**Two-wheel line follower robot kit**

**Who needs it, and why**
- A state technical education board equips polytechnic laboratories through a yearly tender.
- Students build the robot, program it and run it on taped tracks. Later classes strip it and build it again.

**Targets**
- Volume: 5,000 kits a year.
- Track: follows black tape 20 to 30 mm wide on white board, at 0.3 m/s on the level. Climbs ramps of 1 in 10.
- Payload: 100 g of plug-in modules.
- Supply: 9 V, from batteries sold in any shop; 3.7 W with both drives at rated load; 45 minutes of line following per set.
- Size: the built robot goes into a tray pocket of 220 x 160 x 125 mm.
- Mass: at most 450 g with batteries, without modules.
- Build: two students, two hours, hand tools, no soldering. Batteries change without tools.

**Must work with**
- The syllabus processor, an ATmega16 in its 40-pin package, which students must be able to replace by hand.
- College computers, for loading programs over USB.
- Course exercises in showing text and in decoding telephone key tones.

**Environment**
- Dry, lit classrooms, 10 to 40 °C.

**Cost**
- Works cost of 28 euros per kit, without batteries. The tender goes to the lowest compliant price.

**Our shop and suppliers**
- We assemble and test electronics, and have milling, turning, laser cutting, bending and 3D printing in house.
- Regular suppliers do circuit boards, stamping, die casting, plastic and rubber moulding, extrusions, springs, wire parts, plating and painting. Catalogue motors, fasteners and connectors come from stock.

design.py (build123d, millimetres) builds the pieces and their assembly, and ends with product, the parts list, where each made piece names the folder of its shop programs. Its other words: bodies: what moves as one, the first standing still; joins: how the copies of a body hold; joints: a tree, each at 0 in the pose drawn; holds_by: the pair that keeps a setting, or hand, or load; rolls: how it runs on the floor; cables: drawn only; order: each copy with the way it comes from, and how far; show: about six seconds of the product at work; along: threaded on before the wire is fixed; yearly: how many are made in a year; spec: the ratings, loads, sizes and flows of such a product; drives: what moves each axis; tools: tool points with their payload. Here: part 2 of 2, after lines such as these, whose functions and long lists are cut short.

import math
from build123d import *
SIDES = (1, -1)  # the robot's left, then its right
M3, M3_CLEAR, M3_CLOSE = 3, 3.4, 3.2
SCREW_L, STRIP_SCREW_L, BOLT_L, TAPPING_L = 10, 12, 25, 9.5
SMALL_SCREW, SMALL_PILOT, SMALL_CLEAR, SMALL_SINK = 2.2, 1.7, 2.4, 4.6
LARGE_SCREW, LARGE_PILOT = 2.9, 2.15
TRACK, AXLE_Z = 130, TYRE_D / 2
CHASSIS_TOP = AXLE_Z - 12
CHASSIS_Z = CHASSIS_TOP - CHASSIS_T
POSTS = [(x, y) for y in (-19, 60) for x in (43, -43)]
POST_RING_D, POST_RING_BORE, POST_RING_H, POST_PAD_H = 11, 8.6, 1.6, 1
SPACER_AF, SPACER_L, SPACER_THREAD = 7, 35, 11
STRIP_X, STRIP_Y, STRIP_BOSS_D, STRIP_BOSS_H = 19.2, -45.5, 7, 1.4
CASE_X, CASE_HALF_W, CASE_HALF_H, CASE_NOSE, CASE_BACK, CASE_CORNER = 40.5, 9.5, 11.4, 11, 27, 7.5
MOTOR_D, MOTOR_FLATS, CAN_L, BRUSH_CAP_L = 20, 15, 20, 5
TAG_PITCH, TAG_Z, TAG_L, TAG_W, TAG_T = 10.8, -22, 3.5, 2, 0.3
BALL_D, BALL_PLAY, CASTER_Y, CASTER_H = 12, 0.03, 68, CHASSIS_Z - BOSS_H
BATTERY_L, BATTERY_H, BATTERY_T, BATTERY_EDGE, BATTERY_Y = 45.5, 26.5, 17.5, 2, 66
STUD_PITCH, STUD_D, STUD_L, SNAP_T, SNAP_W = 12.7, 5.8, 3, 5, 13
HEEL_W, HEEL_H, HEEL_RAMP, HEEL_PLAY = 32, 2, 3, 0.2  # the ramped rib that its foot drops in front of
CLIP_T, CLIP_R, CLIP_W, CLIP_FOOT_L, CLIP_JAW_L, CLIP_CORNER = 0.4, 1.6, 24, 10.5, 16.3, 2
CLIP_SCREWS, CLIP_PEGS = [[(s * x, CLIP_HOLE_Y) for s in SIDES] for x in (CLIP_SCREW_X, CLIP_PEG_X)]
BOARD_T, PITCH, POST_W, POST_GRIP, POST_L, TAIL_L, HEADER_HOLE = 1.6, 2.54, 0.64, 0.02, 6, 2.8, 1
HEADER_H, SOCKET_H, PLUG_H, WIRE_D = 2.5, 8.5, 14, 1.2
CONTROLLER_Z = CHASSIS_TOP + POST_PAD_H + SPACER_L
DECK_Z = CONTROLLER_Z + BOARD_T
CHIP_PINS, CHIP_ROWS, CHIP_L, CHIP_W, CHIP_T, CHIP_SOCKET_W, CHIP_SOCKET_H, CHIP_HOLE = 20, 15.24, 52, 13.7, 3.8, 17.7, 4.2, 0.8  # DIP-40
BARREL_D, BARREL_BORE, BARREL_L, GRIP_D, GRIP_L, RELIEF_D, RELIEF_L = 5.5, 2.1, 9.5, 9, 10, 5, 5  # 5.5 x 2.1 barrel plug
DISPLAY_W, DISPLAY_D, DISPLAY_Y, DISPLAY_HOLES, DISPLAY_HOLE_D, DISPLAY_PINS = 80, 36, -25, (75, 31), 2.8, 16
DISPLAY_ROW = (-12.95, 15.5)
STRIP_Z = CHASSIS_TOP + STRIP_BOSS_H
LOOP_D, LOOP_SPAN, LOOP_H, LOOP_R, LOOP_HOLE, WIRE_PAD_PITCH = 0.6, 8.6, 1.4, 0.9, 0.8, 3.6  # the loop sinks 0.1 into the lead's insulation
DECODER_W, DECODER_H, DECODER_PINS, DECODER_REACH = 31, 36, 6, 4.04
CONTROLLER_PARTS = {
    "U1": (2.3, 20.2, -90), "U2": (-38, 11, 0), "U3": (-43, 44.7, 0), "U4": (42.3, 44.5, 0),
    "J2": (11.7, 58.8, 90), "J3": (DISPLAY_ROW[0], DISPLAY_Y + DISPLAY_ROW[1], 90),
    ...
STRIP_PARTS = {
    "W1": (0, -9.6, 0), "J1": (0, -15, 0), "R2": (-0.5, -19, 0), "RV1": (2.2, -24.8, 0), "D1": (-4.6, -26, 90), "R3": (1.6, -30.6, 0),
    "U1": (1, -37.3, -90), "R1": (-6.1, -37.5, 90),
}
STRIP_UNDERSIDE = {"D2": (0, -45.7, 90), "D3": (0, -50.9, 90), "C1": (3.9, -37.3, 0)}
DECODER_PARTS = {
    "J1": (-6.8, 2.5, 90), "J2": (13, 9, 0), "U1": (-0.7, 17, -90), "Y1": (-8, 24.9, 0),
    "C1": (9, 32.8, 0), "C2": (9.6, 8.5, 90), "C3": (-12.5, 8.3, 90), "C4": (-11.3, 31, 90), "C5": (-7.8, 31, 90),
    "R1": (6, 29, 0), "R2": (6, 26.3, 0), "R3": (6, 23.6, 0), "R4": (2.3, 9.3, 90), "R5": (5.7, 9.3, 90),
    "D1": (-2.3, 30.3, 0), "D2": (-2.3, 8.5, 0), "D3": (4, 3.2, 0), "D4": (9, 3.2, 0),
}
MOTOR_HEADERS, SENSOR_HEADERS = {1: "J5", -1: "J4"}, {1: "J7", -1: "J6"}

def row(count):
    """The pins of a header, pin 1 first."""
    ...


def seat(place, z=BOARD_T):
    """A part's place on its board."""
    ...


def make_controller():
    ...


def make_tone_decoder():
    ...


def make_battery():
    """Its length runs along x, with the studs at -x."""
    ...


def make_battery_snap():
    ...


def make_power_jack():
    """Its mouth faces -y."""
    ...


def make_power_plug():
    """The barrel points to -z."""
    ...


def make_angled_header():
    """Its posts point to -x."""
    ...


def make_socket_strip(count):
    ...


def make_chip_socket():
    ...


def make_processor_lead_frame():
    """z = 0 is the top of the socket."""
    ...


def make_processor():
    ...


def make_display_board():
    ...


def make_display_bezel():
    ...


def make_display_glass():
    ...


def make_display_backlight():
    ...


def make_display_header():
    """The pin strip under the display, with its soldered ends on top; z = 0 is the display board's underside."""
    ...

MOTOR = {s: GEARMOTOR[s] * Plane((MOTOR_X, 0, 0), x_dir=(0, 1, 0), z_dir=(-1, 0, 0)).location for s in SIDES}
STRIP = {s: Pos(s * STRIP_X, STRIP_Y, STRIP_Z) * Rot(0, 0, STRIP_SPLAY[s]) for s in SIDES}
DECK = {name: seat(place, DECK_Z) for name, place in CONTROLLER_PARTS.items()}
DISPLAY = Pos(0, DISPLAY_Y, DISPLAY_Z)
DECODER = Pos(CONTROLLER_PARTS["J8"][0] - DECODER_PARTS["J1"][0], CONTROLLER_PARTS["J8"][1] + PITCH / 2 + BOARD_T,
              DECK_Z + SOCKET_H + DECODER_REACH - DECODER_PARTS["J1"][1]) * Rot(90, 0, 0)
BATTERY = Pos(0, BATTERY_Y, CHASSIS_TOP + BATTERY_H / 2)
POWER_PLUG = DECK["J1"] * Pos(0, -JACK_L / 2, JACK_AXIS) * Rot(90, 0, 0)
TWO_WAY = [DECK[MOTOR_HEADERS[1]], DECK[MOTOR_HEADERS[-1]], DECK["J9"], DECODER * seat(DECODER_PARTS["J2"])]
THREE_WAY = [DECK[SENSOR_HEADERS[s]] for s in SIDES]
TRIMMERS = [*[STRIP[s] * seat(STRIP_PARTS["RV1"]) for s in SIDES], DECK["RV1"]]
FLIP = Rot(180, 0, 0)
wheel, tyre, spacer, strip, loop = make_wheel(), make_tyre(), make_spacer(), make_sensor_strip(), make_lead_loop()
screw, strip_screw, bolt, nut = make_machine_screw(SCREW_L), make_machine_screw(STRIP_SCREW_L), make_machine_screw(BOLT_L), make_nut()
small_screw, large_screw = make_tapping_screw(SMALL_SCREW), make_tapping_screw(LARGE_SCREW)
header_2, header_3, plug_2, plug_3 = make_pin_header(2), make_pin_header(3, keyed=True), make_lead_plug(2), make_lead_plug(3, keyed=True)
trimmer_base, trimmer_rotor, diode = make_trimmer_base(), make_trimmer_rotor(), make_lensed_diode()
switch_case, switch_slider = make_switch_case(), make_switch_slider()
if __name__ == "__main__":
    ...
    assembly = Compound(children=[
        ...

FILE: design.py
        *[Pos(*at, CHASSIS_TOP + CLIP_T) * large_screw for at in CLIP_SCREWS],  # Clip screw
        BATTERY * make_battery(),  # Battery-1
        BATTERY * Pos(-BATTERY_L / 2, 0, 0) * make_battery_snap(),  # Battery snap-1
        POWER_PLUG * make_power_plug(),  # Power plug-1
        *[Pos(*at, CHASSIS_TOP + POST_PAD_H) * spacer for at in POSTS],  # Spacer
        *[Pos(*at, CHASSIS_Z) * FLIP * screw for at in POSTS],  # Spacer screw
        *[Pos(*at, DECK_Z) * screw for at in POSTS],  # Deck screw
        Pos(0, 0, CONTROLLER_Z) * make_controller(),  # Controller-1
        DECK["U1"] * make_chip_socket(),  # Chip socket-1
        DECK["U1"] * Pos(0, 0, CHIP_SOCKET_H) * make_processor(),  # Processor-1
        DECK["U1"] * Pos(0, 0, CHIP_SOCKET_H) * make_processor_lead_frame(),  # Processor lead frame-1
        DECK["J1"] * make_power_jack(),  # Power jack-1
        *[DECK[name] * switch_case for name in ("SW1", "SW2")],  # Slide switch
        *[DECK[name] * switch_slider for name in ("SW1", "SW2")],  # Switch slider
        DECK["J3"] * make_socket_strip(DISPLAY_PINS),  # Display socket-1
        DECK["J8"] * make_socket_strip(DECODER_PINS),  # Decoder socket-1
        *[at * header_2 for at in TWO_WAY],  # Two-pin header
        *[at * Pos(0, 0, HEADER_H) * plug_2 for at in TWO_WAY],  # Two-way plug
        *[at * header_3 for at in THREE_WAY],  # Three-pin header
        *[at * Pos(0, 0, HEADER_H) * plug_3 for at in THREE_WAY],  # Three-way plug
        *[at * trimmer_base for at in TRIMMERS],  # Trimmer base
        *[at * trimmer_rotor for at in TRIMMERS],  # Trimmer rotor
        DISPLAY * make_display_board(),  # Display board-1
        DISPLAY * Pos(0, 0, BOARD_T) * make_display_bezel(),  # Display bezel-1
        DISPLAY * Pos(0, 0, BOARD_T) * make_display_glass(),  # Display glass-1
        DISPLAY * Pos(0, 0, BOARD_T) * make_display_backlight(),  # Display backlight-1
        DISPLAY * seat((*DISPLAY_ROW, 90), 0) * make_display_header(),  # Display header-1
        DECODER * make_tone_decoder(),  # Tone decoder-1
        DECODER * seat(DECODER_PARTS["J1"]) * make_angled_header(),  # Decoder header-1
        *[STRIP[s] * strip for s in SIDES],  # Sensor strip
        *[STRIP[s] * seat(STRIP_PARTS["W1"]) * loop for s in SIDES],  # Lead loop
        *[STRIP[s] * seat(STRIP_UNDERSIDE["D2"], 0) * FLIP * diode for s in SIDES],  # Infrared emitter
        *[STRIP[s] * seat(STRIP_UNDERSIDE["D3"], 0) * FLIP * diode for s in SIDES],  # Photodiode
        *[STRIP[s] * Pos(0, 0, BOARD_T) * strip_screw for s in SIDES],  # Strip screw
        *[Pos(s * STRIP_X, STRIP_Y, CHASSIS_Z) * FLIP * nut for s in SIDES],  # Strip nut
    ])


HANDS = {1: "left", -1: "right"}
RED, BROWN, BLACK = "#b3303a plastic", "#7a4a3c plastic", "#26222a plastic"
UP, DOWN = Vector(0, 0, 1), Vector(0, 0, -1)


def copy(name, side, each=1, k=0):
    """The name of a copy on the left or the right side."""
    return f"{name}-{SIDES.index(side) * each + k + 1}"


def copies(name, count):
    return [f"{name}-{k + 1}" for k in range(count)]


def point(place, *at):
    return (place * Pos(*at)).position


def wire(finish, points, first, last, body="frame", held=0):
    """One core through its points; the first `held` of them ride on that body."""
    points = [Vector(p) for p in points]
    legs = [(b - a).normalized() for a, b in zip(points, points[1:])]
    ways = [Vector(first), *[a + b for a, b in zip(legs, legs[1:])], Vector(last)]
    return {"d": WIRE_D, "finish": finish,
            "through": [[body if k < held else "frame", [round(v, 2) for v in p], [round(v, 3) for v in w.normalized()]] for k, (p, w) in enumerate(zip(points, ways))]}


def plug_mouths(place, count):
    return [point(place, *at, HEADER_H + PLUG_H - 1) for at in row(count)]


# Each route: its middle, and the way across the cores there
SENSOR_ROUTES = {
    -1: [((-12.5, -38, 37.5), (0.5, -0.85, 0)), ((3, -37, 44.5), (0.1, -0.7, 0.7)), ((17.5, -31.5, 57), (-0.8, 0, 0.6)), ((21, -28, 65.5), (-1, 0, 0)),
         ((21, -21, 70.5), (-1, 0, 0)), ((20.3, -9, 71), (-1, 0, 0)), ((19.5, -3.5, 76.5), (-1, 0, 0)), ((19.5, -3, 83.5), (-1, 0, 0)),
         ((19.5, 0.5, 87), (-1, 0, 0)), ((19.5, 5.5, 86), (-1, 0, 0))],
    1: [((19.5, -37, 42.5), (1, 0, -0.3)), ((30, -31.5, 57), (0.85, 0, -0.5)), ((34, -28, 65.5), (1, 0, 0)), ((36.5, -21, 70.5), (1, 0, 0)),
        ((38, -9, 71.5), (1, 0, 0)), ((38.5, -2.6, 77.5), (1, 0, 0)), ((37.5, 0, 84.5), (0.8, 0.3, 0.5)), ((33.5, 3, 88), (0.3, 0.8, 0.5)), ((28.5, 5.5, 86.5), (0, 1, 0.2))],
}
MOTOR_ROUTES = {
    -1: [((-46.8, 10, 88), (1, 0, 0)), ((-42, 29, 87.5), (1, -0.3, 0)), ((-35, 48, 81), (1, 0, 0)), ((-34.3, 63, 77), (1, 0, 0)), ((-34.3, 69.5, 68), (1, 0, 0)),
         ((-33.5, 67, 60), (1, 0, 0)), ((-28, 58, 57.5), (0.8, 0.6, 0)), ((-22, 51.5, 52.5), (0.7, 0.7, 0))],
    1: [((-30, 22, 87.5), (1, 0, 0)), ((-33, 35, 86.5), (1, 0, 0)), ((-32.3, 49, 83), (1, 0, 0)), ((-31.3, 64, 78.5), (1, 0, 0)), ((-31.3, 70.5, 68), (1, 0, 0)),
        ((-29, 68, 60.5), (1, 0, 0)), ((-17, 56, 60), (0.5, 0.85, 0)), ((4, 51, 58), (0, 1, 0)), ((19, 49, 52), (0, 1, 0))],
}
AUDIO_ROUTE = [((1, 18, 84), (0, 0, 1)), ((5.5, 17.5, 84), (0, 0, 1)), ((8.5, 22.5, 84), (0, 0, 1)), ((7, 36, 86), (0, 0, 1)), ((0, 45, 89), (0, 0, 1)), ((-9.5, 46, 89), (0, 0, 1))]
BATTERY_ROUTE = [((-25.3, 79, 46), (0, 0, 1)), ((-25, 89, 48), (0.3, -0.5, 0.8)), ((-24.5, 92, 58), (0.9, -0.4, 0)), ((-24, 88, 68.5), (1, 0, 0))]


def along(route, core):
    return [Vector(middle) + Vector(across).normalized() * core * (WIRE_D + 0.1) for middle, across in route]


def sensor_lead(side):
    """Ground, signal and +5 V from the strip's pads, under its loop and over its screw, to the plug."""
    mouths = plug_mouths(DECK[SENSOR_HEADERS[side]], 3)
    pads_y, loop_y, rootward = STRIP_PARTS["J1"][1], STRIP_PARTS["W1"][1], point(STRIP[side], 0, 1, 0) - STRIP[side].position
    lead = []
    for core, finish in ((-1, BLACK), (0, BROWN), (1, RED)):
        on_strip = [point(STRIP[side], core * x, y, BOARD_T + z) for x, y, z in
                    ((WIRE_PAD_PITCH, pads_y, WIRE_D / 2), (WIRE_D + 0.2, loop_y, WIRE_D / 2), (WIRE_D + 0.1, 0, 4.2))]
        lead.append(wire(finish, [*on_strip, *along(SENSOR_ROUTES[side], core), mouths[1 - core]], rootward, DOWN, f"{HANDS[side]} sensor", len(on_strip)))
    return lead


def motor_lead(side):
    mouths = plug_mouths(DECK[MOTOR_HEADERS[side]], 2)
    tags = sorted([point(MOTOR[side], k * TAG_PITCH / 2, MOTOR_FLATS / 2 + TAG_L, TAG_Z) for k in SIDES], key=lambda p: -p.Z)
    return [wire(finish, [mouth, *along(MOTOR_ROUTES[side], core), tag + (-side * 5, 0, 2), tag], UP, (side, 0, 0))
            for finish, mouth, core, tag in zip((BLACK, BROWN), mouths, (-0.5, 0.5), tags)]


def audio_lead():
    return [wire(finish, [start, *along(AUDIO_ROUTE, core), end], (0, -1, 0), DOWN)
            for finish, start, core, end in zip((BROWN, BLACK), plug_mouths(TWO_WAY[3], 2), (0.5, -0.5), plug_mouths(TWO_WAY[2], 2))]


def battery_lead():
    return [wire(finish, [point(BATTERY, -(BATTERY_L + SNAP_T) / 2, SNAP_W / 2, 5 + core * 2), *along(BATTERY_ROUTE, core),
                          point(POWER_PLUG, -core * (WIRE_D + 0.1), 0, GRIP_L + RELIEF_L)], (0, 1, 0), (0, -1, 0))
            for finish, core in ((RED, 0.5), (BLACK, -0.5))]


def made(folder, material, finish, **more):
    return {"folder": folder, "material": material, "finish": finish, **more}


def bought(name, material, finish, grams, **more):
    return {"bought": name, "material": material, "finish": finish, "grams": grams, **more}


def put(names, way=(0, 0, 1), travel=40):
    return {"put": [names] if isinstance(names, str) else names, "from": list(way), "travel": travel}


def gearmotor_steps(s):
    unit = [*[copy(name, s) for name in ("Gearcase", "Gearcase cover", "Output shaft", "Motor can", "Motor brush cap", "Motor strap")],
            *[copy(name, s, 2, k) for name in ("Case screw", "Motor tag") for k in range(2)]]
    return [{"put": unit}, put(copy("Motor clamp", s), (-s, 0, 0)), put([copy("Motor bolt", s, 2, k) for k in range(2)], (s, 0, 0))]


MOTOR_NAME = "brushed DC gear motor, type BO, 48:1, 6 V 200 rpm, 0.45 A and 0.06 N m at stall, with suppression capacitor"
CASTER_NAME = f"ball caster (ball transfer unit), {BALL_D} mm steel ball on support balls, {CASTER_H} high, two-hole flange"
DISPLAY_NAME = "character display module 1602, 5 V 0.1 W, with backlight and pin strip"
SWITCH_NAME = "slide switch SS12F, 30 V 2 A"
CHIP_NAME, TRIMMER_NAME = "ATmega16A-PU microcontroller, DIP-40", "trimmer potentiometer RM-065, 10k"
DISPLAY_COPIES = [f"Display {n}-1" for n in ("board", "bezel", "glass", "backlight", "header")]
SPACER_THREADS = [{"male": False, "d": M3, "pitch": 0.5, "from": [0, 0, a], "to": [0, 0, b]} for a, b in ((0, SPACER_THREAD), (SPACER_L, SPACER_L - SPACER_THREAD))]
ON_CONTROLLER = ["Chip socket-1", "Power jack-1", "Display socket-1", "Decoder socket-1", *copies("Two-pin header", 3), *copies("Three-pin header", 2)]
STRIP_RANGE = {1: [-62, 69], -1: [-63, 64]}  # between the other strip and its own wheel

product = {
    "name": "Two-wheel line follower robot kit",
    "yearly": 5000,
    "pieces": {
        "Chassis": made("chassis", "ABS", "#b8202e plastic"),
        "Wheel": made("wheel", "ABS", "#c01f2a plastic"),
        "Tyre": made("tyre", "rubber NR", "black rubber"),
        "Motor clamp": made("motor_clamp", "steel DC01", "blackened steel"),
        "Battery clip": made("battery_clip", "stainless spring steel 301", "stainless steel", flexible=True),
        "Controller": made("controller", "FR4", "#b8202e plastic"),
        "Sensor strip": made("sensor_strip", "FR4", "#b8202e plastic"),
        "Tone decoder": made("tone_decoder", "FR4", "#b8202e plastic"),
        "Lead loop": made("lead_loop", "copper", "tin"),
        "Gearcase": bought(MOTOR_NAME, "ABS", "#e8c020 plastic", 6),
        "Gearcase cover": bought(MOTOR_NAME, "ABS", "#e8c020 plastic", 5),
        "Output shaft": bought(MOTOR_NAME, "acetal (POM)", "white plastic", 1),
        "Case screw": bought(MOTOR_NAME, "steel", "zinc steel", 0.3),
        "Motor can": bought(MOTOR_NAME, "steel", "zinc steel", 15.5),
        "Motor brush cap": bought(MOTOR_NAME, "PA6", "#e8e4d8 plastic", 1.5),
        "Motor tag": {"bought": MOTOR_NAME, "material": "brass", "finish": "brass"},
        "Motor strap": bought(MOTOR_NAME, "PP", "clear", 0.4),
        "Caster cup": bought(CASTER_NAME, "steel", "zinc steel", 12),
        "Caster ball": bought(CASTER_NAME, "bearing steel 100Cr6", "chrome", 7),
        "Wheel screw": {"bought": f"TAPPING {SMALL_SCREW}x{TAPPING_L}"},
        **{n: {"bought": f"TAPPING {LARGE_SCREW}x{TAPPING_L}"} for n in ("Caster screw", "Clip screw")},
        **{n: {"bought": f"ISO7045 M3x{SCREW_L}"} for n in ("Clamp screw", "Spacer screw", "Deck screw")},
        "Strip screw": {"bought": f"ISO7045 M3x{STRIP_SCREW_L}"},
        "Motor bolt": {"bought": f"ISO7045 M3x{BOLT_L}"},
        "Strip nut": {"bought": "ISO10511 M3"},
        "Spacer": bought("nylon hexagon spacer M3 x 35, tapped both ends", "PA6", "black plastic", 1.5, threads=SPACER_THREADS),
        "Battery": bought("alkaline block battery 6LR61, 9 V 0.55 Ah", "steel", "#2f86c0 paint", 45),
        "Battery snap": bought("snap connector for a 9 V block battery", "PVC", "black plastic", 1.5),
        "Power plug": bought("barrel plug 5.5 x 2.1, 2 A", "PVC", "black plastic", 3),
        "Power jack": bought("barrel jack PJ-102AH 5.5 x 2.1, 2.5 A", "PBT", "black plastic", 1.5),
        "Chip socket": bought("DIP-40 socket", "PBT", "black plastic", 3),
        "Processor": bought(CHIP_NAME, "epoxy", "#2c2c30 plastic", 4.5),
        "Processor lead frame": bought(CHIP_NAME, "copper", "tin", 1.6),
        "Display socket": bought("socket strip 1 x 16, 2.54 pitch", "PBT", "black plastic", 1.4),
        "Decoder socket": bought("socket strip 1 x 6, 2.54 pitch", "PBT", "black plastic", 0.5),
        "Decoder header": bought("angled pin header 1 x 6, 2.54 pitch", "brass", "black plastic", 0.5),
        "Two-pin header": bought("pin header 1 x 2, 2.54 pitch, 3 A", "brass", "black plastic", 0.15),
        "Three-pin header": bought("polarised pin header 1 x 3, 2.54 pitch, 3 A", "brass", "black plastic", 0.2),
        "Two-way plug": bought("crimp plug 1 x 2, 2.54 pitch, 3 A", "PA6", "black plastic", 0.3),
        "Three-way plug": bought("polarised crimp plug 1 x 3, 2.54 pitch, 3 A", "PA6", "black plastic", 0.45),
        "Slide switch": bought(SWITCH_NAME, "steel", "nickel", 0.8),
        "Switch slider": bought(SWITCH_NAME, "PA6", "black plastic", 0.1),
        "Infrared emitter": bought("infrared emitting diode 3 mm, 940 nm, 50 mA", "epoxy", "clear", 0.1),
        "Photodiode": bought("infrared photodiode 3 mm with daylight filter", "epoxy", "black plastic", 0.1),
        "Trimmer base": bought(TRIMMER_NAME, "ceramic", "#ece6d6 plastic", 0.25),
        "Trimmer rotor": bought(TRIMMER_NAME, "PA6", "#f09a3a plastic", 0.05),
        "Display board": bought(DISPLAY_NAME, "FR4", "#1f9462 plastic", 9),
        "Display bezel": bought(DISPLAY_NAME, "steel", "black paint", 5),
        "Display glass": bought(DISPLAY_NAME, "glass", "#6f8a52 plastic", 9),
        "Display backlight": bought(DISPLAY_NAME, "acrylic", "white plastic", 6),
        "Display header": bought(DISPLAY_NAME, "brass", "tin", 1.2),
    },
    "bodies": {
        "frame": ["Chassis-1"],
        **{f"{HANDS[s]} wheel": [copy(n, s) for n in ("Output shaft", "Wheel", "Tyre", "Wheel screw")] for s in SIDES},
        **{f"{HANDS[s]} sensor": [copy(n, s) for n in ("Sensor strip", "Lead loop", "Trimmer base", "Trimmer rotor", "Infrared emitter", "Photodiode")] for s in SIDES},
        "caster": ["Caster ball-1"],
    },
    "joins": [
        *[[copy(a, s), copy(b, s), how] for s in SIDES for a, b, how in (
            ("Tyre", "Wheel", "press"),  # stretched over the rim
            *[(part, "Sensor strip", "solder") for part in ("Lead loop", "Trimmer base", "Infrared emitter", "Photodiode")])],
        ["Battery clip-1", "Battery-1", "snap"],
        *[[name, "Controller-1", "solder"] for name in (*ON_CONTROLLER, "Trimmer base-3", *copies("Slide switch", 2))],
        *[[name, "Tone decoder-1", "solder"] for name in ("Decoder header-1", "Two-pin header-4")],
        # These are plugged: sprung contacts hold them, and they pull off by hand
        ["Battery snap-1", "Battery-1", "press"], ["Power plug-1", "Power jack-1", "press"],
        ["Processor lead frame-1", "Chip socket-1", "press"], ["Display header-1", "Display socket-1", "press"], ["Decoder header-1", "Decoder socket-1", "press"],
        *[[plug, header, "press"] for plug, header in zip(copies("Two-way plug", 4) + copies("Three-way plug", 2), copies("Two-pin header", 4) + copies("Three-pin header", 2))],
    ],
    "joints": [
        *[{"name": f"{HANDS[s]} wheel", "type": "hinge", "on": "frame", "moves": f"{HANDS[s]} wheel", "at": [s * CASE_X, 0, AXLE_Z], "axis": [1, 0, 0]} for s in SIDES],
        *[{"name": f"{HANDS[s]} sensor", "type": "hinge", "on": "frame", "moves": f"{HANDS[s]} sensor", "at": [s * STRIP_X, STRIP_Y, STRIP_Z], "axis": [0, 0, 1],
           "range": STRIP_RANGE[s], "holds_by": [copy("Strip screw", s), copy("Sensor strip", s)]} for s in SIDES],
        {"name": "caster", "type": "ball", "on": "frame", "moves": "caster", "at": [0, CASTER_Y, BALL_D / 2], "axis": [1, 0, 0]},
    ],
    # A gearmotor runs at up to 30 % of its stall torque
    "drives": [{"joint": f"{HANDS[s]} wheel", "by": [copy("Gearcase", s), copy("Output shaft", s)], "rated": 0.018, "peak": 0.06, "speed": 1190, "brake": False} for s in SIDES],
    "rolls": {"along": [0, -1, 0], "wheels": [*[[f"{HANDS[s]} wheel", copy("Tyre", s)] for s in SIDES], ["caster.turn", "Caster ball-1"]]},
    "tools": [{"on": "Controller-1", "at": [0, CONTROLLER_PARTS["U1"][1], DECK_Z], "payload_kg": 0.1}],
    # Battery: 9 V, by the snap lead, the jack, a 0.75 A resettable fuse and the power switch (the stop). Behind the switch each rail has a diode of its own.
    # Motor rail: 0.35 A at rated torque, 0.9 A at most as both motors start. It feeds the L293D, whose two bridges (0.6 A each, about 6 V at the motor)
    #   reach the motors by a 0.2 A resettable fuse and a two-core lead each; these fuses open on a lasting stall. No brakes, no encoders.
    # Logic rail: 5 V, 0.2 A at most, from a low-dropout SPX2920 with 470 uF before it, which holds 4.75 V down to 5.5 V at the battery;
    #   or from USB through a fuse and a diode, for loading programs. USB cannot reach the motor rail.
    #   It feeds the processor, the display and the tone decoder in their sockets, and each line sensor by its three-core lead (signals to PA0 and PA1).
    # The audio lead takes the tones from a two-pin header on the controller to the decoder.
    "cables": [*[core for s in SIDES for core in (*sensor_lead(s), *motor_lead(s))], *audio_lead(), *battery_lead()],
    # The leads are soldered to motors and strips, and crimped into their plugs, before these go in; a sensor's lead is laid before its loop
    "order": [
        {"put": ["Chassis-1"]},
        *[step for s in SIDES for step in ({"group": f"{HANDS[s]} gearmotor", "steps": gearmotor_steps(s)}, put(f"@{HANDS[s]} gearmotor"))],
        put(copies("Clamp screw", 4), DOWN),
        put(["Caster cup-1", "Caster ball-1"], DOWN), put(copies("Caster screw", 2), DOWN),
        put("Battery clip-1"), put(copies("Clip screw", 2)),
        put(copies("Spacer", 4)), put(copies("Spacer screw", 4), DOWN),
        *[step for s in SIDES for step in (
            {"group": f"{HANDS[s]} sensor", "steps": [{"put": [copy("Sensor strip", s)]}, put([copy("Trimmer base", s), copy("Trimmer rotor", s)]), put(copy("Lead loop", s)),
                                                      put([copy("Infrared emitter", s), copy("Photodiode", s)], DOWN)]},
            put(f"@{HANDS[s]} sensor"))],
        put(copies("Strip screw", 2)), put(copies("Strip nut", 2), DOWN),
        {"group": "controller", "steps": [{"put": ["Controller-1"]}, put(["Trimmer base-3", "Trimmer rotor-3"]), put(ON_CONTROLLER),
                                          *[put([f"Slide switch-{k}", f"Switch slider-{k}"]) for k in (1, 2)], put(["Processor-1", "Processor lead frame-1"])]},
        put("@controller"), put(copies("Deck screw", 4)),
        put(copies("Two-way plug", 3) + copies("Three-way plug", 2)), put(DISPLAY_COPIES),
        {"group": "decoder", "steps": [{"put": ["Tone decoder-1"]}, put(["Decoder header-1", "Two-pin header-4"], (0, -1, 0)), put("Two-way plug-4", (0, -1, 0))]}, put("@decoder"),
        *[step for s in SIDES for step in (
            {"group": f"{HANDS[s]} wheel", "steps": [{"put": [copy("Wheel", s)]}, put(copy("Tyre", s), (s, 0, 0))]},
            put(f"@{HANDS[s]} wheel", (s, 0, 0)), put(copy("Wheel screw", s), (s, 0, 0)))],
        {"group": "battery", "steps": [{"put": ["Battery-1"]}, put("Battery snap-1", (-1, 0, 0))]},
        {"put": ["@battery"], "path": [[0, 0, HEEL_H + HEEL_PLAY], [0, 40, 0]]}, put("Power plug-1", (0, 1, 0)),
    ],
    "show": [
        {"move": {"left sensor": -12, "right sensor": 18}, "seconds": 0.8},
        {"light": True, "seconds": 0.4},
        {"move": {"roll": 300}, "seconds": 2.2},
        {"move": {"roll": 0}, "seconds": 2},
        {"move": {"left sensor": 0, "right sensor": 0}, "seconds": 0.6},
    ],
    # The power is that at rated torque; along a line it takes about 0.32 A, and the battery gives about 0.27 Ah before a start pulls it under 5.5 V.
    "spec": {"grams": 365, "size": [144, None, 112], "volts": 9, "watts": 3.7, "run_hours": 0.75},
}
